To: design team
Subject: kick-off, four-wheel suction pool cleaner

A consumer pool brand wants us to make a cleaner that it will sell under its own name to owners of private pools. It should crawl over the pool floor and draw up dirt on its own, so that nobody has to push a vacuum head. Volume is 60,000 a year.

It works only from the suction of the pool's own pump, with no electricity in the water. Expect at least 130 litres a minute and 0.3 bar of vacuum. It takes the push-on cuff of standard 38 mm (1 1/2 inch) pool hose.

What it must do:
- Travel at 6 to 10 m a minute, dragging a floating hose that pulls with about 10 N.
- Run straight for 3 to 5 m, then turn, by angles that differ from one turn to the next. It must work its way out of corners without help.
- Swallow leaves, grit and debris up to 15 mm.
- Cross steps of 5 mm, such as drain covers.
- Survive a blocked wheel for as long as the pump runs.

Handling: owners will lift it by hand with the pump still running, up to 150 N, and haul it by the hose with up to 100 N. It must stay within 400 mm long, 330 mm wide and 240 mm high, and weigh no more than 3.5 kg dry.

It lives in chlorinated water with sand in it, and dries in full sun. Whatever wears out, the owner must be able to change with a screwdriver.

This is a middle-priced product. Cost counts in every piece, but returns would cost the brand more than a few sound parts.

We have our own toolroom, moulding, machining, sheet metal work, welding and assembly. Our regular suppliers cover castings, rubber, springs, pressings, turned parts, extrusions, bearings, fasteners and printing.

The designer's answer:

**What the water has to give**

At 8 m a minute, in the middle of the speed band, a 10 N hose takes 10 × 0.133 = 1.3 W. I plan on 2 l/s through the cleaner, just under what the weakest pump gives, and on about 7 kPa across the water motor, because the throat and hose need the rest of the vacuum. That is 14 W of water power, so the motor may be leaky. It must not jam on a 15 mm stone.

The other load cases are 150 N on the grip, 100 N on the hose joint and a blocked wheel.

**A motor that lets stones through**

A flapping valve would move the cleaner in jerks, but gives no turning shaft to time the turns. A wheel with rigid blades nips a stone between blade and wall. I choose six hinged vanes on a hub that sits off centre in its chamber. In front, where the water rises, they open to a reach of 44.1 mm. At the rear they fold to 35.7 mm.

The difference does the work: 8.4 × 46.2 mm at 7 kPa is 2.7 N, and at a 40 mm radius that gives 0.11 N m. I rate the turbine at 0.1 N m and 510 rpm. Stalled, at about 17 kPa, it gives 0.25 N m.

Hub and vanes are acetal, which runs in water without grease. The hub turns on a fixed 6 mm shaft of 316 steel.

**Four big wheels in a short body**

Two wheels in line on each side, within 400 mm, could be about 197 mm across on a 200 mm wheelbase. They would scrub further sideways in every turn, and each side would need a chain of gears to reach the rear. Instead I let the wheels overlap in side view, with the rear pair inside the front pair. Tires are 205 mm across when fitted, and the wheelbase is 142.4 mm.

Each wheel has an internal ring gear of 151 teeth. The front gears face inward and the rear ones outward, so one transfer shaft with a 9-tooth pinion at each end reaches both rings. All four wheels drive, and all four wheel bodies come from one mould.

**From turbine to floor**

A 12-tooth pinion on the hub drives two idlers and a 29-tooth gear. With the wheel mesh the ratio is 29/12 × 151/9 = 40.5. The wheels turn at 12.6 rpm, or 8.1 m a minute. Before losses they share 4.1 N m, and the hose needs 10 N × 0.1025 m = 1.0 N m.

If one blocked wheel takes the whole stall torque, its pinion tooth carries 0.25 × 29/12 / 0.0045 = 134 N. With the force that parts the teeth it is 143 N, 24 mm outside the middle of the left shaft's bearing. That shaft is cored by a lattice, which starts just inside the bearing and sees 2.9 N m, or about 47 MPa when its weak side faces the load. Acetal would flex there, and a solid 12 mm steel shaft the length of the left one weighs 150 g before any teeth are cut. Glass-filled PBT is about three times as stiff and comes out of the mould with its teeth; its bend at stall has still to be worked out.

**Turning without electronics**

Stopping one side would be simpler than reversing it, but the other side would keep pushing into the corner. So the left side reverses. Each wheel carries a second gear of 124 outward teeth inside the ring, and the left pinion stands in the groove between the two. Moving it 4.7 mm changes the direction.

A cam moves the pinion through a slide that carries the left shaft's bearing. Six like gears of 35 and 11 teeth, on two shafts, slow the cam 1,038 times. One turn of it is about 16 m of travel. Three lobes give runs of about 4 m, and three notches of unlike length give unlike turns. Worm stages would need crossed shafts and more kinds of gear.

Two springs push the slide back into reverse. They give 50 N on a lobe and 35 N in reverse, where rated torque parts the teeth with 54 N × tan 20° × 157/128.5 = 24 N. The cam's spline has 5° of lost motion, so the springs throw the cam ahead at a notch's edge and the pinion snaps across.

On a lobe, springs and stall together press the cam with 110 N, 9 mm from the wall that holds the turbine shaft's end. That is 0.93 N m, or 44 MPa in the 6 mm steel.

**Holding on to the floor**

A rigid lip that clears a 5 mm step would have to stand about 6 mm up. Over two rows 204 mm wide that leaks through 2,450 mm², over four times the throat's 530 mm². I hang eight flaps instead. The front four are a link and a shoe with a roller. The middle rear two are a link and a curled shoe. The outer rear two, under the tires, are one piece each.

The beads enter their slots at the open middle and slide outward. The throat then closes the gap.

**What the moulds ask**

At 60,000 a year every plastic piece is injection moulded, mostly with main walls of 2 to 2.5 mm. The chassis, wheels and throat are ABS. The shroud, handle, arms and hubcaps, which lie in the sun, are ASA. Tires are TPU, stretched over keys on the rims.

The rear stub axles point inward and would block the chassis mould, so they sit on separate arms that are welded on ultrasonically. Bearing seats in the chassis and wheels have straight lands between drafted reliefs, which hold the bearing and still let the core out. The shroud includes the upper half of the turbine chamber, and vacuum pulls that joint shut.

Bought parts are ball bearings with acetal races and 316 balls, steel pins, three M4 × 60 screws and their inserts. The slide's two springs are coiled to our own drawing from 316 wire. There are no cables, and the only hose is the pool's own. It pushes onto a swivelling cone, 36 mm across at the tip and 40.6 mm at the root.

**Putting it together and taking it apart**

Inserts and welds come first. Then come the turbine, idlers, drive gear and right shaft, the slide with the left shaft, the reduction gears and cam, and the transfer shafts. The shroud closes over them and its flanges keep the bearings in. Handle, wheels, flaps and throat follow.

The owner prises out a clip to change a wheel, and presses two tongues to free the throat. Three screws open the gears. The slide's springs have to be held down with two blades while it goes in, which is a workshop job.

**Check against the brief**

- Size: met, at 353 mm long with a tire hump forward, 291 mm wide and 219 mm high on its humps, within 400 × 330 × 240 mm.
- Mass: 2.9 kg by estimate, to be weighed.
- Pump and speed: 8.1 m a minute at 2 l/s, to be tested. Over about 2.5 l/s it would pass 10 m a minute, and more than 0.3 bar raises the stall loads, so a limiter must be added.
- Hose drag: torque is ample, grip is to be tested. At a friction of 0.5 the tires need 20 N of load, and the cleaner weighs only about 4 N in water. The side cheeks stand 10.5 mm off the floor, so suction under the body is the least certain figure here.
- Straight runs: met by the gearing: 83° to 89° of the cam give 3.8 to 4.1 m, within 3 to 5 m. Turns of roughly 170°, 250° and 330° are estimates, and escape from corners is to be tested.
- Debris: the throat is 31 × 21 mm and the vanes fold. To be tested with leaves and stones. But the cheeks stand 10.5 mm up and the front shoes climb only about 6 mm, so a 15 mm stone is pushed along: those shoes must be reshaped.
- Steps: the hull clears 5 mm and the front flaps yield. The outer rear flaps hang 3.3 mm off the floor on new tires, so the left one can catch a 5 mm step while its side reverses. On tires worn to their marks hardly any of that gap is left. The curled shoe beside it hangs lower still and can catch too. Raising both by 5 mm, over some 100 mm of width, would leak through about 500 mm² more and cost grip. As it is, the tires slip until the left side drives forward again. The longest notch with its ramps takes 40° of the cam, or 40/360 × 1,038 = 115 turbine turns, which is 14 s at 510 rpm. How much of the turn a catch costs is to be tested. This miss stays open: flap and shoe must yield both ways, or the buyer must agree to it.
- Blocked wheel: going forward, the turbine stalls at the stresses above, and at 25 MPa in the wheel's ABS teeth. Held for hours, these may creep; a stronger plastic for the wheel has to be looked into. In reverse, stall parts the teeth with 60 N against 35 N of spring, so the pinion skips and wears. It skips for those 115 turbine turns at most, or 115 × 12/29 × 9 = about 430 teeth; then the cam pushes it into the ring, where the turbine stalls. Springs that held it would stop the cam too, and leave the cleaner stalled in reverse. Endurance is to be tested, also with a wheel that is blocked only backward and skips in every turn, and with the pinion stopped part way into the ring.
- Lifting at 150 N: the handle levers on its front edge, so the two rear screws share about 225 N, or 13 MPa each, where A4 steel yields at 210 MPa or more. The screws hold; the grip and the inserts in their bosses are to be tested.
- Hose joint at 100 N: 1.8 MPa in the four snap fingers on a straight pull, plus 8 MPa of bending from their barbs, which they hold, as acetal yields at about 60 MPa. A slanting pull levers on one or two of them, and is to be tested.
- Hose cuff: met, as 38 mm lies between the cone's 36 and 40.6 mm. Its grip at 100 N isn't shown and must be measured.
- Water, sand and sun: life to be tested. The white arms are ASA, because ABS would yellow in the sun sooner than the pieces around them, and ASA also welds to the ABS of the chassis and the axle sleeves. Acetal suffers in chlorine and sun, so the cone and wheel clips need a stabilised grade.
- Screwdriver service: met for tires, wheels, flaps and throat, but missed for the left shaft and its slide, which need the two blades. These must be sold as one spare, its springs held down by a clip that the owner pulls out once it is in. On every slide the springs must also be fastened at one end, so that none flies off when a worn one comes out. Both have still to be worked out: the clip must hold each spring at 14 mm against 25 N and come out through the 3.8 mm that is then left between spring and pocket wall, and the fastening must stand the jerk of a spring let go. A broken stub axle means a new chassis, because the front axles are part of it and the arms are welded on. Vanes, gears and cam lie behind the three screws, but drawing their shafts at home is still to be tried.
- Cost: not costed, which must be done before release.

One more trade-off stands. The hub's necks leak through 41 mm², 8% of the throat's area. The steering train has no slipping clutch, so a jammed cam will strip a tooth. That is unsolved until a clutch is drawn in.

**What the model still lacks**

The model that follows has neither the spare slide's clip nor the fastened springs yet. Nor does it have the limiter, the reshaped front shoes, the slipping clutch or a cure for the rear flaps and shoes that catch on a step. All of these hold up its release.

design.py (build123d, millimetres) builds the pieces and their assembly, and ends with product, the parts list, where each made piece names the folder of its shop programs. Its other words: bodies: what moves as one, the first standing still; joins: how the copies of a body hold; joints: a tree, each at 0 in the pose drawn; stops: copies that meet at the end of a range; couples: gears, screws, belts and cables; followers: pushed along until they touch; rolls: how it runs on the floor; springs: their two ends; order: each copy with the way it comes from, and how far; show: about six seconds of the product at work; along: threaded on before the wire is fixed; yearly: how many are made in a year; spec: the ratings, loads, sizes and flows of such a product; drives: what moves each axis. Part 1 of 3:

FILE: design.py
"""Four-wheel suction pool cleaner: a water turbine drives the wheels and a cam that reverses the left side.

The pool's pump powers it through the hose; it has no motor, cable or circuit board.
+X is the cleaner's right, +Y its front. Heights named *_Z are measured from the axles.
"""

import functools
import math

from build123d import *


WALL = 2.5
DRAFT = 0.6
PLAY, END_PLAY, PRESS, BARB, LEAD_IN = 0.3, 0.45, 0.03, 0.6, 0.5
DIRECTOR = 0.4  # height of the ridges that the ultrasonic welds melt; arms and sleeves stand on them as moulded, and sink by this much

# Tires and wheels; a wheel's own z runs from the tire's gear side to the hubcap
TIRE_R, TIRE_W, TIRE_BASE_R, TIRE_STRETCH = 101.5, 25, 89.2, 1
TIRE_ROOM_R = TIRE_R + TIRE_STRETCH + 2  # a tire is drawn as moulded, and grows by its stretch on the rim
RIBS, RIB_ROOT, RIB_TIP, RIB_BLEND = 80, 4.2, 2.6, 1.3
WEAR_MARK_R, WEAR_MARK_W, WEAR_MARK_RIBS = 97.5, 2, (*range(10, 17), *range(37, 44), *range(64, 71))
HUMP_R, HUMP_HALF_ANGLE, HUMP_SLOT_R = 107, 5.9, 1.4
FRONT_TIRE_X, REAR_TIRE_X = 116.5, 75.8 + DIRECTOR
RIM_R, RIM_KEYS, KEY_W, KEY_R, KEY_FROM = 79.4, 40, 2.8, 83, 3
GEAR_FROM, GEAR_TO, RIM_TO, DISC_TOP, DISC_T, REVERSE_BORE_R = 1, 18, 20, 22, 2.2, 58
TIRE_LIP = RIM_TO + 0.5
# Five pairs of a tire's grooves are closed, and catch five keys however it is put on; the others run through, for the mould's core
TIRE_CATCHES = 5
HUB_R, HUB_END, HUB_MOUTH, HUB_BORE_R = 17.8, -7.3, 16.5, 13
WHEEL_BEARING_D, WHEEL_BEARING_W, WHEEL_BEARING_FROM = 30, 22, -3.5
WHEEL_BEARING_TO = WHEEL_BEARING_FROM + WHEEL_BEARING_W
AXLE_AF, AXLE_BORE, AXLE_END, AXLE_LUG_R, AXLE_LAND_W = 13, 8.4, 16.8, 9.8, 3
SLEEVE_L, SLEEVE_BORE, SLEEVE_FLANGE = 10, 5.8, 1.2
SLEEVE_SEAT = AXLE_END + DIRECTOR
CAP_R, CAP_TIP_W, CAP_NECK_R, CAP_WALL = 76, 37, 42, 2
CAP_FLOOR, CAP_EDGE, CAP_CROWN, CAP_RING_R, CAP_DISH_R, PRY_SLOT_R, PRY_SLOT_W = DISC_TOP + 0.05, 24.6, 28.5, 29.5, 21, 25, 5
CAP_LEGS, CAP_LEG_R, CAP_LEG_W, CAP_CATCH = 3, 23.4, 8, 13.5
CLIP_HEAD_R, CLIP_SEAT, CLIP_WASHER_R = 14.5, 26, 9
CLIP_NOSE, CLIP_RAMP, CLIP_HOOK_W, CLIP_BARB, CLIP_FINGER_L = 2.8, 0.3, 3, 0.8, 8

# Final drive: pinions in the wheels' ring gears, or in the inner gear to reverse
# The teeth overlap by 1.9 and have 0.35 of backlash, so that a pinion may stand 0.4 too deep or too shallow
WHEEL_MODULE, PINION_TEETH, RING_TEETH, REVERSE_TEETH, PINION_SHIFT, RING_SHIFT = 1, 9, 151, 124, 0.4, 0.6
DRIVE_Y = WHEEL_MODULE * ((RING_TEETH - PINION_TEETH) / 2 + RING_SHIFT - PINION_SHIFT)
REVERSE_Y = WHEEL_MODULE * (REVERSE_TEETH + PINION_TEETH) / 2
WHEELBASE = 2 * DRIVE_Y
JOURNAL_D, BEARING_D, BEARING_W, RACE_R, COLLAR_D, SPACER_R, SHAFT_CORE_R = 12, 24, 12, 9, 14, 6.8, 1.9
JOURNAL_R = JOURNAL_D / 2 + PRESS
PINION_END_X, MESH_X, TRANSFER_END_X, RIGHT_END_X, LEFT_END_X, TEETH_L = 129, 122.5, 64, 46, 39, 12.3
BARREL_BEARING_X, EAR_BEARING_X, OUTER_BEARING_X = 68, 82.5, 95.3
SPLINE_ROOT_R = 4.3

# Gear train, all on the axles' level
MODULE, TURBINE_TEETH, IDLER_TEETH, DRIVE_TEETH, SHIFT = 1.2, 12, 24, 29, 0.3
SMALL_TEETH, BIG_TEETH, STAGES = 11, 35, 6
IDLER_2_Y = DRIVE_Y - MODULE * (DRIVE_TEETH + IDLER_TEETH) / 2
IDLER_1_Y = IDLER_2_Y - MODULE * IDLER_TEETH
TURBINE_Y = IDLER_1_Y - MODULE * (IDLER_TEETH + TURBINE_TEETH) / 2
REDUCTION_Y = TURBINE_Y + MODULE * (SMALL_TEETH + BIG_TEETH) / 2
TRAIN_X, TRAIN_W, GEAR_HUB_R, DRIVE_HUB_R, MESH_DEPTH = 29, 12, 5.6, 8.4, 2.3
STACK_X, STACK_PITCH, DISC_W, STAGE_L, DISC_RECESS_R = 34.5, 6, 5, 11.8, 16.5
SHAFT_D, SHAFT_END_D, SHAFT_END_L, SHAFT_CHAMFER, SHOULDER_CHAMFER = 6, 4, 4.5, 0.5, 0.3
GEAR_BORE_R, POST_BORE_R = (SHAFT_D + 0.25) / 2, (SHAFT_D + 0.1) / 2
PIN_L, REDUCTION_PIN_L, PIN_X, POST_R, POST_T = 40, 60, 27, 6, 2.4  # ISO 2338 dowels
REDUCTION_PIN_X = 29.4  # the long dowel is a slip fit, shut in between a rib of the chamber and the cam's web
INNER_POST_X, OUTER_POST_X = STACK_X - END_PLAY - POST_T, STACK_X + (STAGES - 2) * STACK_PITCH + STAGE_L + PLAY
TUNNEL_X, TUNNEL_END_X, CRADLE_R, CRADLE_COLLAR_X = 42, 67, 5.6, 95
CRADLES_Y = (TURBINE_Y, IDLER_1_Y, IDLER_2_Y)
RETAINER_X, RETAINER_W, RETAINER_Z, RETAINER_T = TUNNEL_END_X + 0.2, 16, 6.2, 2.2
PEG_X, PEG_Y, PEG_R, PEG_FROM_Z, PEG_TO_Z = RETAINER_X + RETAINER_W / 2, (TURBINE_Y + IDLER_1_Y) / 2, 2.6, -3, -9

# Turbine
VANES, VANE_W, SOCKET_CIRCLE_R, SOCKET_R, SOCKET_WALL, ROTOR_R = 6, 46.2, 17.5, 2.85, 2.1, 7.4
VANE_CHORD, VANE_SAG, VANE_T, VANE_TIP_R = 27, 6.5, 2.1, 1.8
VANE_BOW = math.degrees(2 * math.atan(2 * VANE_SAG / VANE_CHORD))
VANE_REST, VANE_FOLD, VANE_OPEN = -75, -8, 38  # the chord's angle to its spoke, and its swing from there
CHAMBER_X, CHAMBER_R, CHAMBER_OFFSET, CHAMBER_TOP_Z = 24, 38.4, 6.8, 44.8
CHAMBER_REAR_Y, CHAMBER_FRONT_Y = TURBINE_Y - CHAMBER_R, TURBINE_Y + CHAMBER_R + CHAMBER_OFFSET
HUB_NECK_R, HUB_NECK_X = 7, TRAIN_X - 1.5  # the necks are thinner than the pinions, for an even wall
HUB_NOTCH_R = HUB_NECK_R + END_PLAY

# Steering
SLIDE_X, SLIDE_IN_X, SLIDE_OUT_X, SWING_X = -94, -83, -107.3, LEFT_END_X - 4.5  # the shroud's flange stands 0.8 outside the slide
SLIDE_R, SLIDE_BACK_Y, SLIDE_SHOULDER, LUG_Z, LUG_W = 14.2, 41, 2, 22.1, 14
SWING_SLOPE = (DRIVE_Y - REVERSE_Y) / (SWING_X + MESH_X)
SWING = math.degrees(math.atan(SWING_SLOPE))
STROKE = (SWING_X - SLIDE_X) * SWING_SLOPE
CAM_R, CAM_W, CAM_HUB_R, CAM_DROP = 37.5, 8, 10.2, 4.5  # in a notch the roller hangs clear of the floor
# A degree of the cam is 45 mm of travel: straight runs of 4 to 4.3 m; with the tires' slip, turns of about 170, 250 and 330 degrees
CAM_FALL, CAM_RISE, CAM_FLOORS = 6, 17, (5, 11, 17)  # degrees of each notch's two ramps, and of the three floors
CAM_FREE = 5  # degrees by which the cam can run ahead on its spline, beyond the play of the fit
CAM_Y = TURBINE_Y - 0.12  # the springs take up the play of cam and roller on their shafts, and both are drawn so
SLIDE_BEARING_X = SLIDE_OUT_X + SLIDE_SHOULDER
LEFT_COLLAR_X, LEFT_SPLINE_X = SLIDE_BEARING_X + BEARING_W, TRAIN_X - 0.5
LATTICE_BAYS, LATTICE_PITCH, LATTICE_W, LATTICE_END_X = 7, 14, 5.2, 12
LEFT_CORE_X = LATTICE_END_X - LATTICE_BAYS * LATTICE_PITCH - 1.5
CAM_ROLLER_D, ROLLER_PIN_D, ROLLER_PIN_L, FORK_GAP = 9, 3, 14, CAM_W + 4 * PLAY
CAM_ROLLER_Y = CAM_Y + CAM_R + CAM_ROLLER_D / 2
ROLLER_PIN_Y = CAM_ROLLER_Y - 0.09
# Together the springs give 50 N on a lobe and 35 N in reverse, where the turbine's whole rated torque parts the teeth with 24 N
SPRING_D, SPRING_WIRE, SPRING_COILS, SPRING_FREE, SPRING_FITTED, SPRING_Z = 7.6, 0.9, 10, 27, 14, 18.5
SPRING_SEAT_Y = SLIDE_BACK_Y + WALL + SPRING_FITTED
SPRING_SLOT_R = 3

# Chassis
SIDE_X, SIDE_IN_X, RIM_X = 105.5, 102.6, 107.4
TURBINE_SHAFT_L = round(TUNNEL_END_X + SIDE_IN_X + SHAFT_END_L)
NOSE_Y, NOSE_R, FLOOR_Z = 66, 28, -43.7
REAR_WALL_Y, CORNER_X, CORNER_Y, CROSS_WALL_Y, STACK_WALL_Y, INNER_WALL = -39.5, 78.5, -54.5, 55, 42.2, 2
TIRE_WALL_X, TIRE_WALL_Y = 48, TIRE_ROOM_R - WHEELBASE  # the rear wall steps forward at each tire
SIDE_TOP_Z, EAR_Z, EAR_X, EAR_OUT_X, EAR_BACK_Y, SPIGOT_R = 16, 28, 81, 94.5, -85.5, 14.3
CHEEK_R, TAIL_TOP_Z, EAR_BLEND, DIVIDER_BLEND = 92, -EAR_Z - 0.6, 2.5, 1
AXLE_PAD_R, AXLE_WEBS = 24, ((-135, 40), (-45, 36))  # round the axle's root; angle and reach of each web
BARREL_X, POCKET_X = 66, 80
GRILLE_SLOTS, GRILLE_PITCH, GRILLE_W = 33, 6.15, 3.2
DIVIDER_X, DIVIDER_FROM_Y, DIVIDER_TO_Y, DIVIDER_KNEE = 25.6, -11.4, 17.4, (84, -88.5)
TONGUE_END_X, TONGUE_SLITS_Y, SLIT_R = 56, (-6.3, 12.6), 0.7
GRIP_RIBS = ((32, 10), (37, 7.5), (42, 5))  # x, length
BOSS_TOP_Z, BOSS_R, INSERT_D, INSERT_L = 8, 4.6, 5, 6
SCREWS = ((0, 45.5), (33.5, -34.7), (-33.5, -34.7))
SCREW_D, SCREW_L, SCREW_HEAD_R, SCREW_HEAD_H, SCREW_HOLE_R = 4, 60, 4, 3.1, 2.25
SCREW_Z = BOSS_TOP_Z - INSERT_L + SCREW_L

# Skirts and throat
HINGE_Y, HINGE_Z, BEAD_R, LOWER_BEAD_R, HINGE_PLAY = 22, -48, 4, 3.5, 0.2
RAIL_Y, RAIL_W = HINGE_Y + BEAD_R + PLAY, 2.6
HOOKS_X, HOOK_ROOT_Y, HOOK_TIP_Y, LIP_X = ((43, 62), (92, 100.5)), 15.2, 20, 46.7
# Three ribs a side stop the front links 22 degrees short of plumb, so that their shoes are free to rise over a step of 6
STOPS_X, STOP_W, STOP_Y, STOP_TOP_Z, STOP_FOOT_Z, FRONT_LINK_DOWN = (48.6, 54, 96), 2.2, 22.55, -54, -61, 22
FLAP_PITCH, LINK_W, SHOE_W, KNUCKLE_W, FLAP_T, LINK_L = 51, 49.4, 49.6, 14, 2.6, 36
BEAD_END, PIP_R, FLAP_SPAN, KEY_Y = 24.2, 1.6, 49.9, 19.9  # pips space the flaps; the throat's keys part the middle two
FLAP_SHIFTS = (1.2, 2.3, 3.4)  # by which three flaps of a row close up toward the left cheek, for the third to go in
SHOE_SOCKET_R, SHOE_L, ROLLER_R, ROLLER_NECK_R, ROLLER_WALL, TONGUE_W = 6, 27.5, 9.6, 5.2, 1.8, 20.6
BEAD_POCKETS = (6.5, 17.5)  # from a link's middle
REAR_SHOE_L, REAR_SHOE_BEND, REAR_SHOE_BEND_R = 20, 55, 9
REAR_SHOE_SLOT = (4.6, 8.2, 28)  # from, to, width
FRONT_LINK_UP, REAR_LINK_UP, OUTER_FLAP_UP = 66, 57, 36  # from hanging straight down
FRONT_SHOE_UP, REAR_SHOE_UP = 35, 62  # from level
FRONT_SHOE_SWING, REAR_SHOE_SWING, CLIP_MOUTH = 45, 52, 105
FLAP_L, FLAP_BEND, FLAP_BEND_R, FLAP_FOOT = 35.5, 75, 10, 11
THROAT_X, THROAT_Y, THROAT_Z, THROAT_TAB_X, THROAT_TAB_Y = 25, 17.3, -56, 10, 21.5
TONGUE_TIP_Z, THROAT_BARB = THROAT_Z + 2.1, 0.8
TONGUE_SLOPE = math.degrees(math.atan((THROAT_Z - DIVIDER_KNEE[1]) / (DIVIDER_KNEE[0] - DIVIDER_X)))
THROAT_SEAT_Z = HINGE_Z - BEAD_R - HINGE_PLAY
THROAT_RECESS_X, THROAT_RECESS_Y, OPENING_X, OPENING_Y = 22, (-13.2, 14.1), 15.7, 13.4
THROAT_RIB = ((10.2, -14), (11.8, -14), (13.8, 1), (9.3, -4.8), (11.1, -6.8))  # from the rear wall to the opening's shoulder
MOUTH_X, MOUTH_Y = 23.4, (-15.2, 15.9)

# Rear arms
ARM_DISC_R, ARM_DISC_X, ARM_DOME, ARM_EDGE_R = 78, 80, 12.4, 1.5
ARM_ROOT_Y, ARM_NOTCH_Y, ARM_TIP_Y, ARM_ROOT_Z, ARM_TIP_Z = EAR_BACK_Y - 0.5, -92.5, -188, 38, 20
ARM_RIBS = (0, 45, 135, 180, 225, 315)
ARM_FACE_X, ARM_WELD_Y = EAR_OUT_X + DIRECTOR, (-78, -56)

# Shroud, swivel and handle
SHROUD_R, SHROUD_X, SHROUD_EDGE_R, CREASE_R = 95.5, 110.6, 3, 6
SCOOP_X, SCOOP_Z, SCOOP_SLOPE, VALLEY_R, COLLAR_H = 73, 38.5, 0.5, 25, 11
SCOOP_LINE = ((105, 47), (74, 61), (38, 77), (5, 83.5), (-25, 81), (-48, 73), (-70, 60), (-100, 34))  # (y, z) at SCOOP_X
NOTCH_X, NOTCH_Y, TAIL_Z = 80.5, -48.5, 29
ARCH_FOOT_Y, ARCH_TOP_Y, ARCH_Z, ARCH_R = 55, 40, 72, 28
WELL_X, WELL_Y, WELL_Z, WELL_SILL_Z, WELL_RIBS_Y, WELL_RIB_Z, DRAIN_R = 57, 56, 27, 51, (8, -18), 72, 2.4
TAB_X, TAB_Y, TAB_T = 16, 72.5, 2.4
CONE_Y, NECK_R, NECK_Z, SWIVEL_R, SWIVEL_FLANGE_R, WASHER_T = 9, 25, 60, 19.6, 22, 1.5
CONE_TOP_Z, CONE_TIP_R, CONE_ROOT_R, CONE_FLANGE_R, CONE_WALL = 111, 18, 20.3, 26, 2.3  # takes the cuff of 38 mm (1 1/2 inch) pool hose
CONE_FOOT_Z, SWIVEL_SEAT_Z = NECK_Z + WASHER_T + 0.1, NECK_Z - WALL - PLAY
STEM_R, STEM_BORE_R, STEM_BARB, STEM_FINGERS, STEM_FINGER_W, STEM_CATCH_Z, STEM_END_Z = 18.8, 17.1, 0.7, 4, 8, 49, 46
DECK_Z, DECK_HOLE_R, DECK_SKIRT, DECK_VENT_R, TROUGH_Y, HANDLE_WALL = 84, 29, 11, 33.6, -28.5, 2.2
RIM_Z, RIM_FALL, RIM_W, RIM_EDGE_R, HANDLE_RIBS, HANDLE_RIB_PITCH, HANDLE_RIB_T = 98.5, 0.125, 4.8, 1.5, 9, 8.3, 1.2
HANDLE_RIM = ((33, 55.5, 8), (49, 19, 60), (63, -17, 40), (56.5, -52, 100), (47, -92.5, 13), (20, -95.5, 200))  # (x, y, corner radius)
HANDLE_FOOT = ((30.5, 76, 16), (73.5, 38.5, 30), (75.5, -10, 70), (69, -51, 40), (52, -95, 15), (20, -98.2, 200))
HANDLE_CORNER_RIBS = ((152, -73), (100, -56))  # angle from the front, y
LABEL_W, LABEL_Z, LABEL_DEPTH, DECK_HOLE_BLEND = 22, 63, 0.3, 2
HANDLE_FOOT_Z = (35.5, 73, 79, 65, 86, 88)
DISH = ((28, 46, 4), (40.5, 17, 60), (52, -12, 40), (47.5, -50, 100), (40.5, -74.5, 9), (18, -76.8, 200))

XY, YZ = Plane.XY, Plane.YZ
XZ = Plane(origin=(0, 0, 0), x_dir=(1, 0, 0), z_dir=(0, -1, 0))
CUT = Mode.SUBTRACT
SIDES = (1, -1)


def polar(r, degrees, centre=(0, 0)):
    return centre[0] + r * math.cos(math.radians(degrees)), centre[1] + r * math.sin(math.radians(degrees))


def lean(depth, draft=DRAFT):
    return depth * math.tan(math.radians(draft))


def loop(*points, heights=None):
    """A closed wire through (x, y); (x, y, r) is a corner rounded to r, and ("via", x, y) lies on an arc."""
    spot = lambda k: Vector(*points[k % len(points)][:2], heights[k % len(points)] if heights else 0)
    path = []
    for k, p in enumerate(points):
        if p[0] == "via":
            path.append((Vector(*p[1:]), True))
        elif len(p) == 3 and p[2]:
            here = spot(k)
            back, on = ((spot(k + way) - here).normalized() for way in (-1, 1))
            half = math.acos(back.dot(on)) / 2
            crown = here + (back + on).normalized() * (p[2] / math.sin(half) - p[2])
            path += [(here + back * (p[2] / math.tan(half)), False), (crown, True), (here + on * (p[2] / math.tan(half)), False)]
        else:
            path.append((spot(k), False))
    edges = []
    for k, (start, via) in enumerate(path):
        (step, bent), (after, _) = path[(k + 1) % len(path)], path[(k + 2) % len(path)]
        if not via:
            edges.append(Edge.make_three_point_arc(start, step, after) if bent else Edge.make_line(start, step))
    return Wire(edges)


def outline(*points):
    face = Face(loop(*points))
    return face if face.normal_at().Z > 0 else -face


def rect(x0, x1, y0, y1, r=0):
    return outline((x0, y0, r), (x1, y0, r), (x1, y1, r), (x0, y1, r))


def disc(r, x=0, y=0):
    return Face(Wire.make_circle(r, Plane((x, y, 0))))


def oblong(r, x0, x1, y=0):
    return outline((x0, y - r), (x1, y - r), ("via", x1 + r, y), (x1, y + r), (x0, y + r), ("via", x0 - r, y))


def octagon(across):
    return outline(*(polar(across / 2 / math.cos(math.pi / 8), 22.5 + 45 * k) for k in range(8)))


def mirrored(*half):
    """The corners of an outline that is symmetric about x = 0, from those of its right half."""
    return [*half, *((-p[0], *p[1:]) for p in reversed(half))]


def turned(shape, degrees):
    return shape.rotate(Axis.Z, degrees)


def ring_of(shape, count, first=0):
    return [turned(shape, first + 360 * k / count) for k in range(count)]


def both_sides(*solids):
    return [*solids, *(s.mirror(YZ) for s in solids)]


def prism(sketch, plane, start, end, draft=DRAFT):
    """The sketch, laid on the plane at start and drawn to end; its walls lean in by the draft on the way."""
    way, solids = Vector(0, 0, end - start), []
    for face in sketch.faces():
        solid = Solid.extrude(face, way)
        if draft:
            solid = solid.draft([f for f in solid.faces() if abs(f.normal_at().Z) < 0.5], Plane((0, 0, 0), z_dir=way), draft)
        solids.append(solid.transform_shape(plane.offset(start).reverse_transform))
    return solids[0] if len(solids) == 1 else Compound(solids)


def block(x0, x1, y0, y1, z0, z1):
    return prism(rect(x0, x1, y0, y1), XY, z0, z1, 0)


def parted(sketch, plane, low, parting, high):
    """A body with draft both ways from the mould's parting."""
    return prism(sketch, plane, parting, low) + prism(sketch, plane, parting, high)


def profile(*points):
    """A half section through points (r, z), to be revolved about Z."""
    return outline(*points).transform_shape(XZ.reverse_transform)


def spun(*points, axis=Axis.Z):
    """A body of revolution about Z from points (r, z), or about X from points (x, r)."""
    return Solid.revolve(profile(*points), 360, axis)


def gear(module, teeth, shift=0.0, top=1.0, root=1.25, backlash=0.16, grow=0.0):
    """Involute teeth of 20 degrees, the first on +x, with rounded roots on all but the wheels' gears; grow moves the whole outline outward."""
    pitch, angle = module * teeth / 2, math.radians(20)
    base, tip_r, root_r = pitch * math.cos(angle), pitch + module * (top + shift) + grow, pitch - module * (root - shift) + grow
    thick = module * (math.pi / 2 + 2 * shift * math.tan(angle)) - backlash / 2 + 2 * grow / math.cos(angle)

    def flank(r):
        roll = math.acos(min(base / r, 1))
        return math.degrees(thick / 2 / pitch + math.tan(angle) - angle - math.tan(roll) + roll)

    points, fine = [], teeth >= 100
    foot_r = root_r if fine else root_r + module / 5
    low_r = base if base > foot_r + module / 3 else foot_r
    for k in range(teeth):
        on = lambda r, side: polar(r, 360 * k / teeth + side * flank(r))
        half = lambda side: [on(r, side) for r in sorted({foot_r, low_r})] + [("via", *on((low_r + tip_r) / 2, side))] * (not fine) + [on(tip_r, side)]
        points += half(-1) + half(1)[::-1] + [("via", *polar(root_r, 360 * (k + 0.5) / teeth))] * (not fine)
    return outline(*points)


def pinion(grow=0.0):
    return gear(WHEEL_MODULE, PINION_TEETH, PINION_SHIFT, top=0.85, root=1.5, grow=grow)


def ring_gear():
    """The groove's outer wall, whose teeth look inward."""
    return gear(WHEEL_MODULE, RING_TEETH, RING_SHIFT, top=1.25, root=1.05, backlash=-0.66, grow=0.06)


def reverse_gear():
    return gear(WHEEL_MODULE, REVERSE_TEETH, -PINION_SHIFT, top=1.05, root=1.25, backlash=0.48, grow=-0.06)


def small_gear(teeth, grow=0.0):
    return gear(MODULE, teeth, SHIFT, top=0.8, backlash=0.24, grow=grow)


def big_gear(teeth, shift=-SHIFT, grow=0.0):
    return gear(MODULE, teeth, shift, top=0.9, backlash=0.24, grow=grow)


def lead_in(r, plane, mouth, floor, y=0):
    """The chamfer at the mouth of a bore."""
    return prism(disc(r, y), plane, mouth, mouth + math.copysign(3 * LEAD_IN, floor - mouth), 45)


def bearing_seat(diameter, plane, mouth, floor, y=0, lands=3, land_angle=76):
    """A bore for a press fit: straight lands between drafted reliefs, which let the mould's core out"""
    wide, half = diameter / 2 + 0.25 + lean(abs(mouth - floor)), (360 / lands - land_angle) / 2
    relief = outline(polar(diameter / 2 - 2, -half), polar(wide, -half), ("via", wide, 0), polar(wide, half), polar(diameter / 2 - 2, half))
    reliefs = [prism(face.translate((y, 0)), plane, mouth, floor) for face in ring_of(relief, lands, 30)]
    return prism(disc(diameter / 2 - PRESS, y), plane, mouth, floor, 0) + reliefs + lead_in(wide + 0.15, plane, mouth, floor, y)


# Wheels


def wheel_windows():
    """Three windows for the hubcap's legs."""
    window = rect(HUB_R + 0.8, CAP_LEG_R + 0.5, -CAP_LEG_W / 2 - 0.8, CAP_LEG_W / 2 + 0.8)
    return ring_of(prism(window, XY, DISC_TOP + 0.5, CAP_CATCH - 0.5, 3), CAP_LEGS)


def make_wheel():
    """A dished disc with two gears on one side: the ring gear drives it forward, the inner gear backward."""
    under, slope = DISC_TOP - DISC_T, lean(RIM_TO - GEAR_FROM)
    with BuildPart() as wheel:
        revolve(profile((HUB_BORE_R + lean(HUB_MOUTH - HUB_END), HUB_END), (HUB_R, HUB_END), (HUB_R + slope, HUB_MOUTH - WALL), (CAP_LEG_R + 1, under),
                        (REVERSE_BORE_R - slope, under), (REVERSE_BORE_R, GEAR_FROM), (RIM_R - slope, GEAR_FROM), (RIM_R, RIM_TO),
                        (REVERSE_BORE_R + 1.4, DISC_TOP), (CAP_LEG_R + 0.1, DISC_TOP), (HUB_R, HUB_MOUTH), (HUB_BORE_R, HUB_MOUTH)), Axis.Z)
        add(bearing_seat(WHEEL_BEARING_D, XY, HUB_MOUTH, WHEEL_BEARING_FROM, lands=9, land_angle=20), mode=CUT)
        with PolarLocations(0, RIM_KEYS):
            add(prism(rect(RIM_R - 1, KEY_R, -KEY_W / 2, KEY_W / 2), XY, RIM_TO, KEY_FROM))
        with PolarLocations(0, CAP_LEGS):  # catches for the hubcap
            add(prism(rect(CAP_LEG_R, CAP_LEG_R + DISC_T, -CAP_LEG_W / 2, CAP_LEG_W / 2), XY, under + 1, CAP_CATCH + PLAY))
        add(wheel_windows(), mode=CUT)
        add(prism(ring_gear(), XY, GEAR_FROM, GEAR_TO) - prism(reverse_gear(), XY, GEAR_FROM, GEAR_TO, -DRAFT), mode=CUT)
    return wheel.part


def tire_rib():
    root, tip = TIRE_BASE_R - 1, TIRE_R - RIB_TIP / 2
    foot, flank = RIB_ROOT / 2 + RIB_BLEND - 0.1, TIRE_BASE_R + RIB_BLEND
    half = [(root, foot), (TIRE_BASE_R - 0.15, foot), ("via", TIRE_BASE_R + 0.3 * RIB_BLEND, RIB_ROOT / 2 + 0.35 * RIB_BLEND), (flank, RIB_ROOT / 2), (tip, RIB_TIP / 2)]
    side_view = outline(*((*p[:-1], -p[-1]) for p in half), ("via", TIRE_R, 0), *reversed(half))
    end_view = outline((root - 1, 0.3), (TIRE_R + 0.1, 0.9, 1.2), (TIRE_R + 0.1, TIRE_W - 0.9, 1.2), (root - 1, TIRE_W - 0.3))
    return prism(side_view, XY, 0, TIRE_W, 0) & prism(end_view, XZ, -RIB_ROOT, RIB_ROOT, 0)


def wear_mark():
    """A bar on a rib's outer side: the tire is changed when it has worn down to these."""
    return prism(rect(WEAR_MARK_R - WEAR_MARK_W / 2, WEAR_MARK_R + WEAR_MARK_W / 2, -RIB_TIP / 2, RIB_TIP / 2), XY, TIRE_W - 1.5, TIRE_W - 0.1, 5)


def tire_hump():
    """Three ribs bridged by a crest, which lifts the wheel over what it has run against."""
    half, pitch = HUMP_HALF_ANGLE, 360 / RIBS
    crest = outline(polar(TIRE_BASE_R - 1, -half), polar(TIRE_R - 0.5, 0.7 - half), polar(TIRE_R + 0.5, -3.2), polar(HUMP_R - 3, -2.6),
                    ("via", *polar(HUMP_R, 1.2)), polar(HUMP_R - 3, 5), polar(TIRE_BASE_R - 1, half))
    slots = [turned(oblong(HUMP_SLOT_R, TIRE_BASE_R + 2, end), at) for at, end in ((-pitch / 2, TIRE_R - 4), (pitch / 2, TIRE_R - 0.5))]
    return prism(crest - slots, XY, 0.8, TIRE_W - 0.8, 0)


def tire(hump):
    """Ribs on a ring that is stretched onto the rim; grooves in its bore take the keys, and the lip and the catches keep it on both ways."""
    pitch, bore, ribs = 360 / RIBS, RIM_R - TIRE_STRETCH, RIBS - 3 * hump
    through, closed = (block(bore - 1, KEY_R + 0.1, -KEY_W / 2 - 0.1, KEY_W / 2 + 0.1, start, RIM_TO) for start in (-1, KEY_FROM - PLAY))
    with BuildPart() as tread:
        add(turned(spun((bore, 0, 0.8), (TIRE_BASE_R, 0), (TIRE_BASE_R, TIRE_W), (RIM_R + 3, TIRE_W), (RIM_R, TIRE_W - 1.2, 0.8), (RIM_R, TIRE_LIP + TIRE_STRETCH), (bore, TIRE_LIP)), 180 + pitch / 2))
        with PolarLocations(0, TIRE_CATCHES):
            add([turned(closed if k < RIBS // RIM_KEYS else through, k * pitch) for k in range(RIBS // TIRE_CATCHES)], mode=CUT)
        if hump:
            add(tire_hump())
        with PolarLocations(0, ribs, 2 * pitch, ribs * pitch):
            add(tire_rib())
        add([turned(wear_mark(), k * pitch) for k in WEAR_MARK_RIBS])
    return tread.part


def make_front_tire():
    return tire(hump=True)


def make_rear_tire():
    return tire(hump=False)


def hubcap_cross(inset, z):
    tip, half = CAP_R - inset, CAP_TIP_W / 2 - inset
    corner = math.sqrt(tip**2 - half**2)
    arm = ((corner, -half, 3), (tip + 0.7, 0, 60), (corner, half, 3), (*polar(CAP_NECK_R - 1.25 * inset, 45), 6))
    return loop(*((*polar(math.hypot(x, y), math.degrees(math.atan2(y, x)) + 90 * k), r) for k in range(4) for x, y, r in arm)).translate((0, 0, z))


def hubcap_skin(wall=0.0):
    """The four-armed cross under its dome, or with a wall the room inside it."""
    reach, rise = CAP_R + 4, CAP_CROWN - CAP_EDGE
    sphere = (CAP_R**2 + rise**2) / 2 / rise
    rim, half_way, middle = ((r, CAP_CROWN - wall - sphere + math.sqrt(sphere**2 - r**2)) for r in (reach, reach / 2, 5))
    sides = Solid.make_loft([hubcap_cross(1.2 * wall, CAP_FLOOR - wall / 20), hubcap_cross(1.2 * wall + 4.4, CAP_FLOOR + 6.6)], ruled=True)
    return sides & turned(spun((5, CAP_FLOOR - 1), (reach, CAP_FLOOR - 1), rim, ("via", *half_way), middle), 45)


def pry_slot(wall=0.0):
    """The ramp down which a screwdriver slides under the clip's head, or with a wall the pad beneath it."""
    inner, floor = HUB_BORE_R + 0.5, CLIP_SEAT - 2 * PLAY - wall + 0.1
    ramp = outline((inner, floor), (CLIP_HEAD_R + 1, floor), (PRY_SLOT_R, CAP_CROWN - 0.3 - wall), (PRY_SLOT_R, CAP_CROWN + 1), (inner, CAP_CROWN + 1))
    return turned(prism(ramp, XZ, -PRY_SLOT_W / 2 - wall, PRY_SLOT_W / 2 + wall, 0), 45)


def make_hubcap():
    """Its middle tube keeps the bearing in the wheel; three barbed legs hold it on."""
    seat_r, tube, under_seat, r = CLIP_HEAD_R + END_PLAY, WHEEL_BEARING_TO + 0.1, CLIP_SEAT - 1.8, CAP_LEG_R
    leg = outline((r - 1.5, CAP_CROWN - 1.5), (r - 1.3, CAP_CATCH - 2.5), (r - 0.3, CAP_CATCH - 2.5), (r + BARB, CAP_CATCH - 0.4), (r + BARB, CAP_CATCH),
                  (r, CAP_CATCH), (r, CAP_FLOOR), (r + 1, CAP_FLOOR), (r + 1.1, CAP_CROWN - 1.5))
    with BuildPart() as cap:
        add(hubcap_skin())
        add(hubcap_skin(CAP_WALL), mode=CUT)
        revolve(profile((HUB_BORE_R - 0.1, tube), (HUB_BORE_R + 1.7, tube), (HUB_BORE_R + 1.8, under_seat), (seat_r + CAP_WALL, under_seat),
                        (seat_r + CAP_WALL + 0.1, CAP_CROWN - 1), (HUB_BORE_R - 0.2, CAP_CROWN - 1)), Axis.Z)
        add(pry_slot(CAP_WALL - 0.5) & hubcap_skin(CAP_WALL / 2))
        revolve(profile((0, CLIP_SEAT - PLAY), (seat_r, CLIP_SEAT - PLAY), (seat_r + 0.1, CAP_CROWN + 1), (0, CAP_CROWN + 1)), Axis.Z, mode=CUT)
        revolve(profile((CAP_RING_R - 0.6, CAP_CROWN), (CAP_RING_R, CAP_CROWN - 1.1), (CAP_RING_R + 0.6, CAP_CROWN)), Axis.Z, mode=CUT)
        revolve(profile((0, CAP_CROWN - 1), (seat_r - 0.5, CAP_CROWN - 1), (CAP_DISH_R + 1, CAP_CROWN - 0.2), (0, CAP_CROWN + 1)), Axis.Z, mode=CUT)
        add(pry_slot(), mode=CUT)
        with PolarLocations(0, CAP_LEGS):
            add(prism(leg, XZ, -CAP_LEG_W / 2, CAP_LEG_W / 2, 0))
    return cap.part


def make_wheel_clip():
    """A domed head, a washer on the bearing's inner race, and two hooked fingers behind the axle sleeve; it goes in at 40 N, holds 150 N wet, and is prised out."""
    stem, hook, catch, washer = SLEEVE_BORE / 2 - 0.1, SLEEVE_BORE / 2 + CLIP_BARB, AXLE_END - SLEEVE_L - 0.1, WHEEL_BEARING_TO + 0.1
    tip, shoulder, root = catch - CLIP_NOSE, catch - CLIP_RAMP, catch + CLIP_FINGER_L
    slit = outline((-1.55, tip - 1), (1.55, tip - 1), (0.9, root, 0.8), (-0.9, root, 0.8))
    with BuildPart() as clip:
        revolve(profile((0, tip), (stem - 0.3, tip), (hook, shoulder - 0.3), (hook, shoulder), (stem, catch), (stem, washer),
                        (CLIP_WASHER_R, washer + 0.1), (CLIP_WASHER_R, washer + 2), (stem, washer + 2.1), (stem, CLIP_SEAT), (CLIP_HEAD_R, CLIP_SEAT + 0.15),
                        (CLIP_HEAD_R, CAP_CROWN - 1.1), ("via", CLIP_HEAD_R / 2, CAP_CROWN - 0.15), (0, CAP_CROWN + 0.3)), Axis.Z)
        for side in SIDES:
            add(prism(slit, XZ, 4 * side, 0), mode=CUT)
            add(prism(rect(-1.2, 1.2, washer + 2.6, CLIP_SEAT - 0.5), XZ, 4 * side, 0.8 * side), mode=CUT)
            add(block(-5, 5, CLIP_HOOK_W / 2 * side, 5 * side, 0, catch + 0.01), mode=CUT)
    return clip.part


def director(u, v, way):
    """The section of a weld's ridge on a face at v, pointing one way (1 or -1); it is rooted in its piece."""
    return (u - DIRECTOR - 0.2, v - 0.1 * way), (u - 0.1, v + DIRECTOR * way), (u + 0.1, v + DIRECTOR * way), (u + DIRECTOR + 0.2, v - 0.1 * way)


def make_axle_sleeve():
    """Its inner end is the shoulder for the clip's hooks; a ridge under its flange welds it to the axle's end."""
    r, bore, tip, flange_r, top = AXLE_BORE / 2 - PRESS, SLEEVE_BORE / 2, SLEEVE_SEAT - SLEEVE_L, AXLE_AF / 2 - 0.4, SLEEVE_SEAT + SLEEVE_FLANGE
    with BuildPart() as sleeve:
        revolve(profile((bore, tip), (r - 0.4, tip), (r - lean(SLEEVE_L - 0.5), tip + 0.5), (r, SLEEVE_SEAT), (flange_r, SLEEVE_SEAT),
                        (flange_r, top), (bore + BARB, top), (bore + 0.12, top - BARB)), Axis.Z)
        revolve(profile(*director((r + flange_r) / 2, SLEEVE_SEAT, -1)), Axis.Z)
    return sleeve.part


def make_wheel_bearing_outer():
    with BuildPart() as race:
        with BuildSketch(XY.offset(WHEEL_BEARING_FROM)):
            Circle(WHEEL_BEARING_D / 2)
            Circle(WHEEL_BEARING_D / 2 - 3.4, mode=CUT)
        extrude(amount=WHEEL_BEARING_W)
        chamfer(race.edges().filter_by(GeomType.CIRCLE).group_by(SortBy.RADIUS)[-1], 0.4)
    return race.part


def make_wheel_bearing_inner():
    with BuildPart() as race:
        with BuildSketch(XY.offset(WHEEL_BEARING_FROM)):
            Circle(WHEEL_BEARING_D / 2 - 3.45)
            RegularPolygon(AXLE_AF / 2, 8, major_radius=False, rotation=22.5, mode=CUT)
        extrude(amount=WHEEL_BEARING_W)
    return race.part


def stub_axle(root):
    """An eight-sided axle in a wheel's own frame, with four straight lands that carry the bearing's inner race and four lugs that it stops on."""
    lands = ring_of(prism(rect(AXLE_AF / 2 - 1.5, AXLE_AF / 2 - 0.02, -AXLE_LAND_W / 2, AXLE_LAND_W / 2), XY, root, AXLE_END, 0), 4)
    lugs = ring_of(prism(rect(AXLE_AF / 2 - 1.5, AXLE_LUG_R, -1, 1), XY, root, WHEEL_BEARING_FROM), 4, 45)
    nose = spun((0, root), (10, root), (10, AXLE_END - 4), (AXLE_AF / 2 - 0.55, AXLE_END), (0, AXLE_END))
    return ((prism(octagon(AXLE_AF - 0.1 + 2 * lean(WHEEL_BEARING_FROM - root)), XY, root, AXLE_END) + lands) & nose) + lugs


def axle_bore(floor):
    return prism(disc(AXLE_BORE / 2), XY, AXLE_END, floor)


def wheel_place(side, rear=False):
    """Front wheels turn their gears inward, rear wheels outward."""
    x, y, way = (REAR_TIRE_X, -WHEELBASE, -side) if rear else (FRONT_TIRE_X, 0, side)
    return Plane((side * x, y, 0), (0, 1, 0), (way, 0, 0)).location


# Turbine and gears; each is built along z, which lies across the cleaner


def socket_mouth(first, last, half, reach=8):
    """The opening of a C socket in which a plate 2 x half thick swings from the first angle to the last."""
    a, b = polar(half, first - 90), polar(half, last + 90)
    return outline(a, polar(reach, first, a), polar(2 * reach, (first + last) / 2), polar(reach, last, b), b)


def make_turbine_hub():
    """Six sockets for the vanes, a pinion for travel on the right and one for steering on the left.

    Two smooth necks close the holes in the chamber's walls. It runs on three straight lands of its whole length, and grit leaves by the flutes between them.
    """
    root, half = VANE_REST + VANE_BOW - 7, VANE_W / 2
    socket = disc(SOCKET_R + SOCKET_WALL) + rect(4 - SOCKET_CIRCLE_R, -SOCKET_R, -1.3, 1.3)
    socket -= [disc(SOCKET_R), socket_mouth(root + VANE_FOLD, root + VANE_OPEN, VANE_T / 2 + 0.1)]
    ends = ((1, TURBINE_TEETH, TUNNEL_X - PLAY), (-1, SMALL_TEETH, 0.2 - STACK_X - STACK_PITCH))
    with BuildPart() as hub:
        add(parted(disc(ROTOR_R - 1) + ring_of(socket.translate((SOCKET_CIRCLE_R, 0)), VANES), XY, -half, 0, half))
        add(parted(disc(ROTOR_R), XY, 1.5 - STACK_X, 0, HUB_NECK_X))  # fills the teeth's roots as far as the gears
        for side, teeth, end in ends:
            add(prism(small_gear(teeth, grow=0.12 + lean(half)), XY, 0, end))
            add(prism(disc(ROTOR_R + 3) - disc(HUB_NECK_R), XY, half * side, HUB_NECK_X * side, 0), mode=CUT)
            add(bearing_seat(2 * (GEAR_BORE_R + PRESS), XY, end, 0, land_angle=56), mode=CUT)
    return hub.part


def make_vane():
    """A bowed blade along +x with an oval root bead and a round tip bead."""
    t, tip = VANE_T / 2, (VANE_CHORD, 0)
    blade = outline(polar(t, VANE_BOW + 90), ("via", VANE_CHORD / 2, VANE_SAG + t), polar(t, 90 - VANE_BOW, tip),
                    polar(-t, 90 - VANE_BOW, tip), ("via", VANE_CHORD / 2, VANE_SAG - t), polar(-t, VANE_BOW + 90))
    root_bead = turned(oblong(SOCKET_R - 0.65, -0.45, 0.45), VANE_BOW + 90)
    with BuildPart() as vane:
        add(parted(blade + root_bead + disc(VANE_TIP_R, *tip), XY, -VANE_W / 2, 0, VANE_W / 2))
    return vane.part


def gear_bore(start, end):
    """A running fit on a steel shaft, with a lead-in at both ends."""
    return prism(disc(GEAR_BORE_R), XY, start, end, 0) + [lead_in(GEAR_BORE_R + LEAD_IN, XY, *span) for span in ((start, end), (end, start))]


def spur_wheel(teeth, shift, hub_r):
    """A toothed rim on a web in its middle, round a solid hub."""
    groove = disc(MODULE * (teeth / 2 - 1.25 + shift) - 2.2) - disc(hub_r)
    rim = parted(big_gear(teeth, shift), XY, 0, TRAIN_W / 2, TRAIN_W)
    return rim - [prism(groove, XY, 0, TRAIN_W / 2 - WALL / 2), prism(groove, XY, TRAIN_W, TRAIN_W / 2 + WALL / 2)]


def make_idler():
    low, high = PIN_X + PLAY - TRAIN_X, TUNNEL_X - END_PLAY - TRAIN_X
    with BuildPart() as idler:
        add(spur_wheel(IDLER_TEETH, -SHIFT / 2, GEAR_HUB_R))
        add([prism(disc(GEAR_HUB_R), XY, 0, low), prism(disc(GEAR_HUB_R), XY, TRAIN_W, high)])
        add(gear_bore(low, high), mode=CUT)
    return idler.part


def make_drive_gear():
    """Its long hub is splined for the right shaft, and from the other end, with room to swing, for the left one."""
    end, web = BARREL_X - 0.5 - TRAIN_X, LEFT_END_X + 0.5 - TRAIN_X
    with BuildPart() as wheel:
        add(spur_wheel(DRIVE_TEETH, SHIFT / 2, DRIVE_HUB_R))
        add(prism(disc(DRIVE_HUB_R), XY, TRAIN_W, end))
        add(prism(pinion(0.2), XY, end, RIGHT_END_X - 0.1 - TRAIN_X), mode=CUT)
        add(prism(disc(4.4), XY, end, web + 2), mode=CUT)
        add(prism(pinion(0.26), XY, 0, web), mode=CUT)
    return wheel.part


def make_reduction_gear():
    with BuildPart() as wheel:
        extrude(big_gear(BIG_TEETH), DISC_W)
        add(prism(disc(DISC_RECESS_R) - disc(SHAFT_D), XY, 0, DISC_W - WALL), mode=CUT)
        extrude(small_gear(SMALL_TEETH).translate((0, 0, DISC_W)), STAGE_L - DISC_W)
        add(gear_bore(0, STAGE_L), mode=CUT)
    return wheel.part


def cam_track(inset=0.0):
    """Three lobes, on which the cleaner runs straight, and three notches of unlike length, in which it turns."""
    high, low, points = CAM_R - inset, CAM_R - CAM_DROP - inset, []
    for k, floor in enumerate(CAM_FLOORS):
        middle = 120 * k + 60
        start, end = middle - floor / 2 - inset, middle + floor / 2 + inset / 2
        points += [polar(high, start - CAM_FALL), polar(low, start), ("via", *polar(low, middle)), polar(low, end),
                   ("via", *polar((low + high) / 2, end + CAM_RISE / 2)), polar(high, end + CAM_RISE), ("via", *polar(high, middle + 60))]
    return outline(*points)


def make_cam():
    """z = 0 is the face of the rim that looks toward the gears; the last reduction gear's pinion is its spline.

    The spline has lost motion: at a notch's edge the springs throw the cam ahead, so the pinion snaps into reverse and the gears take no load from the fall.
    """
    lost = math.radians(CAM_FREE) * MODULE * SMALL_TEETH / 2
    spline = turned(gear(MODULE, SMALL_TEETH, SHIFT, top=0.8, root=0.5, backlash=0.24 - 2 * lost, grow=0.16), CAM_FREE / 2)
    face = -SLIDE_X - CAM_W / 2
    floor, end = STACK_X + (STAGES - 1) * STACK_PITCH + STAGE_L + 0.1 - face, SIDE_IN_X + 0.1 - face
    mouth = floor - STAGE_L + DISC_W + 0.5  # the pinion seats on the floor, and the gate on the mouth stands clear of the gear
    with BuildPart() as cam:
        add(prism(cam_track(), XY, 0, CAM_W))
        add(prism(cam_track(WALL) - disc(GEAR_HUB_R), XY, CAM_W, WALL), mode=CUT)
        add([prism(disc(CAM_HUB_R), XY, 0, mouth), prism(disc(GEAR_HUB_R), XY, CAM_W, end)])
        add(prism(spline, XY, mouth, floor), mode=CUT)
        add(prism(small_gear(SMALL_TEETH, -0.1), XY, mouth, 0), mode=CUT)
        add(gear_bore(0, end), mode=CUT)
    return cam.part


def pinion_end(root, tip, grow=0.15, spline=False):
    """A shaft's toothed end, chamfered to slide into mesh; behind the mesh its gaps run out to shallow flutes, which stiffens the overhang."""
    way = math.copysign(1, tip - root)
    teeth, run_out = prism(pinion(grow), XY, root, tip) & spun((0, root), (7, root), (7, tip - 2 * way), (5, tip), (0, tip)), tip - TEETH_L * way
    if spline:
        return teeth + prism(disc(SPLINE_ROOT_R), XY, root, tip)
    if abs(tip - root) < TEETH_L:
        return teeth
    return teeth + spun((0, root), (5.1, root), (5, run_out - 1.8 * way), (3.2, run_out), (0, run_out))


def shaft_core(tip, floor):
    return prism(disc(SHAFT_CORE_R), XY, tip, floor)  # cored to an even wall

def short_shaft(end_x, inner_x, grow, spline=False):
    """Toothed at both ends, with a spacer between its two bearings; z is the distance from the cleaner's middle."""
    middle, shoulder, spacer = (end_x + PINION_END_X) / 2, inner_x - 1.5, inner_x + BEARING_W
    waist = [(SPACER_R, spacer + 2), (JOURNAL_R - 0.5, spacer + 3.5), (JOURNAL_R - 0.5, OUTER_BEARING_X - 3.5), (SPACER_R, OUTER_BEARING_X - 2)]
    with BuildPart() as shaft:
        revolve(profile((0, shoulder), (JOURNAL_R, shoulder), (JOURNAL_R, spacer), (SPACER_R, spacer), *(waist if OUTER_BEARING_X - spacer > 7 else []),
                        (SPACER_R, OUTER_BEARING_X), (JOURNAL_R, OUTER_BEARING_X), (JOURNAL_R, RIM_X), (0, RIM_X)), Axis.Z)
        add([pinion_end(RIM_X, PINION_END_X), pinion_end(shoulder, end_x, grow, spline)])
        add([shaft_core(PINION_END_X, middle + 1), shaft_core(end_x, middle - 1)], mode=CUT)
    return shaft.part


def make_right_shaft():
    """Its inner end is a long spline with shallow gaps, which carries the overhung drive gear."""
    return short_shaft(RIGHT_END_X, BARREL_BEARING_X, 0.15, spline=True)


def make_transfer_shaft():
    return short_shaft(TRANSFER_END_X, EAR_BEARING_X, 0.1)


def make_left_shaft():
    """z is the cleaner's x. A narrow lattice of round-cornered pockets cores it from both sides, between two full flanges."""
    collar, r, half, w = LEFT_COLLAR_X, JOURNAL_R, LATTICE_PITCH / 2, LATTICE_W / 2
    diamond = outline((-w - 0.2, 0, 2), (0, -half, 0.7), (w + 0.2, 0, 2), (0, half, 0.7))
    wedges = [outline((side * 0.9, -half, 1), (side * (w + 0.3), -half - 5, 0.4), (side * (w + 0.3), 5 - half, 0.4)) for side in SIDES]
    lattice = [cell.translate((0, LATTICE_END_X - half - k * LATTICE_PITCH))
               for k in range(LATTICE_BAYS) for cell in [diamond, *(wedges if k < LATTICE_BAYS - 1 else [])]]
    with BuildPart() as shaft:
        revolve(profile((0, -RIM_X), (r, -RIM_X), (r, collar), (COLLAR_D / 2, collar), (COLLAR_D / 2, collar + 2), (r, collar + 3.5),
                        (r, LEFT_SPLINE_X), (0, LEFT_SPLINE_X)), Axis.Z)
        add([pinion_end(-RIM_X, -PINION_END_X), pinion_end(LEFT_SPLINE_X, LEFT_END_X, 0.05)])
        add([prism(cell, XZ, (r + 0.5) * side, side, 1) for cell in lattice for side in SIDES], mode=CUT)
        add([shaft_core(-PINION_END_X, LEFT_CORE_X), shaft_core(LEFT_END_X, LATTICE_END_X + 1)], mode=CUT)
    return shaft.part


def make_shaft_bearing_outer():
    with BuildPart() as race:
        with BuildSketch():
            Circle(BEARING_D / 2)
            Circle(RACE_R + 0.05, mode=CUT)
        extrude(amount=BEARING_W)
        chamfer(race.edges().filter_by(GeomType.CIRCLE).group_by(SortBy.RADIUS)[-1], 0.4)
    return race.part


def make_shaft_bearing_inner():
    with BuildPart() as race:
        with BuildSketch():
            Circle(RACE_R)
            Circle(JOURNAL_D / 2, mode=CUT)
        extrude(amount=BEARING_W)
    return race.part


def make_turbine_shaft():
    with BuildPart() as shaft:
        Cylinder(SHAFT_D / 2, TURBINE_SHAFT_L - SHAFT_END_L, align=(Align.CENTER, Align.CENTER, Align.MIN))
        chamfer(shaft.edges().sort_by(Axis.Z)[-1], SHOULDER_CHAMFER)
        Cylinder(SHAFT_END_D / 2, TURBINE_SHAFT_L, align=(Align.CENTER, Align.CENTER, Align.MIN))
        ends = shaft.edges().filter_by(GeomType.CIRCLE).group_by(Axis.Z)
        chamfer(ends[0] + ends[-1], SHAFT_CHAMFER)
    return shaft.part


def dowel(diameter, length):
    with BuildPart() as pin:
        Cylinder(diameter / 2, length, align=(Align.CENTER, Align.CENTER, Align.MIN))
        chamfer(pin.edges().filter_by(GeomType.CIRCLE), diameter / 10)
    return pin.part


def make_idler_pin():
    return dowel(SHAFT_D, PIN_L)


def make_reduction_shaft():
    return dowel(SHAFT_D, REDUCTION_PIN_L)


def make_roller_pin():
    return dowel(ROLLER_PIN_D, ROLLER_PIN_L)  # one end is knurled


def make_shaft_retainer():
    """A bar over the three cradles: its blades stand behind the shafts' ends, and its square tab points rearward."""
    x0, x1, y0, y1 = RETAINER_X, RETAINER_X + RETAINER_W, TURBINE_Y - 8, IDLER_2_Y + 8
    with BuildPart() as bar:
        add(prism(rect(x0, x1, y0, y1, 1.5) + rect(PEG_X - 3, PEG_X + 3, y0 - 4, y0 + 1), XY, RETAINER_Z, RETAINER_Z + RETAINER_T))
        with Locations(*((0, y) for y in CRADLES_Y)):
            add(prism(rect(x0, x1, -1.2, 1.2), XY, RETAINER_Z, -2.4))
            add([prism(rect(x, x + 1.8, -CRADLE_R, CRADLE_R), XY, RETAINER_Z, 0) for x in (x0 + 1, x1 - 2.8)])
        add(prism(disc(PEG_R + lean(RETAINER_Z - PEG_FROM_Z), PEG_X, PEG_Y), XY, RETAINER_Z, PEG_TO_Z))
        chamfer(bar.edges().sort_by(Axis.Z)[0], 0.4)
        add(prism(disc(1.2, PEG_X, PEG_Y), XY, PEG_TO_Z, 2), mode=CUT)
    return bar.part


def make_steering_slide():
    """x is the cleaner's y. A bearing housing, a frame with two spring lugs, and a fork for the cam's roller."""
    outer, inner, lug, floor = SLIDE_OUT_X - SLIDE_X, SLIDE_IN_X - SLIDE_X, SLIDE_BACK_Y + WALL, SLIDE_BEARING_X - SLIDE_X
    body, seat_r = disc(SLIDE_R, DRIVE_Y) + rect(SLIDE_BACK_Y, DRIVE_Y, -SLIDE_R, SLIDE_R), BEARING_D / 2 - PRESS
    room = rect(lug, DRIVE_Y - 7, WALL - SLIDE_R, SLIDE_R - WALL, 1) - disc(SLIDE_R + 0.3, DRIVE_Y)
    fork = outline((SLIDE_BACK_Y + 1, 5), (ROLLER_PIN_Y, 3.6), ("via", ROLLER_PIN_Y - 3.6, 0), (ROLLER_PIN_Y, -3.6), (SLIDE_BACK_Y + 1, -5))
    swing_room = outline((DRIVE_Y - SLIDE_R, inner), (SLIDE_BACK_Y - 1, inner - 0.7), (SLIDE_BACK_Y - 1, inner + 1), (DRIVE_Y - SLIDE_R, inner + 1))
    with BuildPart() as slide:
        add(parted(body, XY, outer, 0, inner))
        add(parted(rect(SLIDE_BACK_Y, lug, -LUG_Z, LUG_Z), XY, -LUG_W / 2, 0, LUG_W / 2))
        add([prism(room, XY, outer, -1), prism(room, XY, inner, 1)], mode=CUT)
        add(prism(swing_room, XZ, -LUG_Z, LUG_Z, 0), mode=CUT)
        with Locations((DRIVE_Y, 0)):
            add(spun((0, outer), (RACE_R + 1, outer), (RACE_R + 1, floor), (seat_r, floor), (seat_r, floor + 2.8), (seat_r + lean(inner - floor - 2.8), inner), (0, inner)), mode=CUT)
        add([prism(fork, XY, FORK_GAP / 2 * side, ROLLER_PIN_L / 2 * side) for side in SIDES])
        with Locations((ROLLER_PIN_Y, 0)):
            Hole(ROLLER_PIN_D / 2 - 0.04)
        add([prism(disc(SPRING_D / 2 - SPRING_WIRE - 0.35, SPRING_Z * side), YZ, lug - 0.5, lug + SPRING_FITTED - 2, 3) for side in SIDES])
    return slide.part


def make_cam_roller():
    half = FORK_GAP / 2 - END_PLAY
    with BuildPart() as roller:
        add(parted(disc(CAM_ROLLER_D / 2), XY, -half, 0, half))
        Hole(ROLLER_PIN_D / 2 + 0.1)
    return roller.part


def make_slide_spring():
    with BuildPart() as spring:
        with BuildSketch():
            Circle(SPRING_D / 2)
            Circle(SPRING_D / 2 - SPRING_WIRE, mode=CUT)
        extrude(amount=SPRING_FITTED)
    return spring.part

# Skirts: x runs along a flap from its upper hinge, y is its upper side, z lies across the cleaner


def knuckle_pockets():
    """They core the beads to an even wall"""
    spans = [(side * (LINK_W / 2 - KNUCKLE_W + 2), side * (LINK_W / 2 - 2)) for side in SIDES]
    return [prism(rect(-1.4, 1.4, *span), XZ, -BEAD_R - 0.5, 1.2) for span in spans]


def bead_pockets():
    return [prism(rect(LINK_L - 1.2, LINK_L + 1.2, z - 4.7, z + 4.7), XZ, -LOWER_BEAD_R - 0.5, 1) for z in (*BEAD_POCKETS, *(-z for z in BEAD_POCKETS))]


def knuckles():
    """The two beads that hang in the chassis's slot, cored from above, each with a pad under the plate and a pip at its end."""
    pad = rect(0, 9, -FLAP_T / 2, FLAP_T / 2) + outline((8, -1), (8.6, -2.9), (11, -2.9), (18, -1))
    solids = []
    for side, pocket in zip(SIDES, knuckle_pockets()):
        inner = side * (LINK_W / 2 - KNUCKLE_W)
        bead = prism(disc(BEAD_R), XY, inner, side * BEAD_END, 0) + prism(disc(PIP_R), XY, inner, side * FLAP_SPAN / 2, 0)
        solids.append(bead + prism(pad, XY, inner, side * LINK_W / 2, 0) - pocket)
    return solids


def make_skirt_link():
    with BuildPart() as link:
        with Locations((LINK_L, 0)):
            Cylinder(LOWER_BEAD_R, LINK_W)
        chamfer(link.edges().filter_by(GeomType.CIRCLE), 0.8)
        add(prism(oblong(FLAP_T / 2, 2.8, LINK_L), XY, -LINK_W / 2, LINK_W / 2, 0))
        add(prism(oblong(FLAP_T / 2, 0, 4), XY, KNUCKLE_W - LINK_W / 2, LINK_W / 2 - KNUCKLE_W, 0))
        add(knuckles())
        add(bead_pockets(), mode=CUT)
        add(prism(disc(LOWER_BEAD_R + 0.6, LINK_L) - disc(LOWER_BEAD_R - 0.9, LINK_L) - rect(0, LINK_L, -FLAP_T / 2, FLAP_T / 2), XY, -1, 1, 0), mode=CUT)  # for the shoe's rib
    return link.part


def bent_strip(start, length, y, radius, bend, foot):
    """A plate on the line y that curls up by bend degrees and ends round; also the middle of that end."""
    t, centre = FLAP_T / 2, (length, y + radius)
    arc = lambda r, part: polar(r, bend * part - 90, centre)
    tip = polar(foot, bend, arc(radius, 1))
    strip = outline((start, y - t), arc(radius + t, 0), ("via", *arc(radius + t, 0.5)), arc(radius + t, 1), polar(t, bend - 90, tip), ("via", *polar(t, bend, tip)),
                    polar(t, bend + 90, tip), arc(radius - t, 1), ("via", *arc(radius - t, 0.5)), arc(radius - t, 0), (start, y + t))
    return strip, tip


def make_outer_flap():
    """Link and curled shoe in one, under a rear tire."""
    strip, _ = bent_strip(2.8, FLAP_L, 0, FLAP_BEND_R, FLAP_BEND, FLAP_FOOT)
    with BuildPart() as flap:
        add(prism(strip, XY, -LINK_W / 2, LINK_W / 2, 0))
        add(prism(oblong(FLAP_T / 2, 0, 4), XY, KNUCKLE_W - LINK_W / 2, LINK_W / 2 - KNUCKLE_W, 0))
        add(knuckles())
    return flap.part
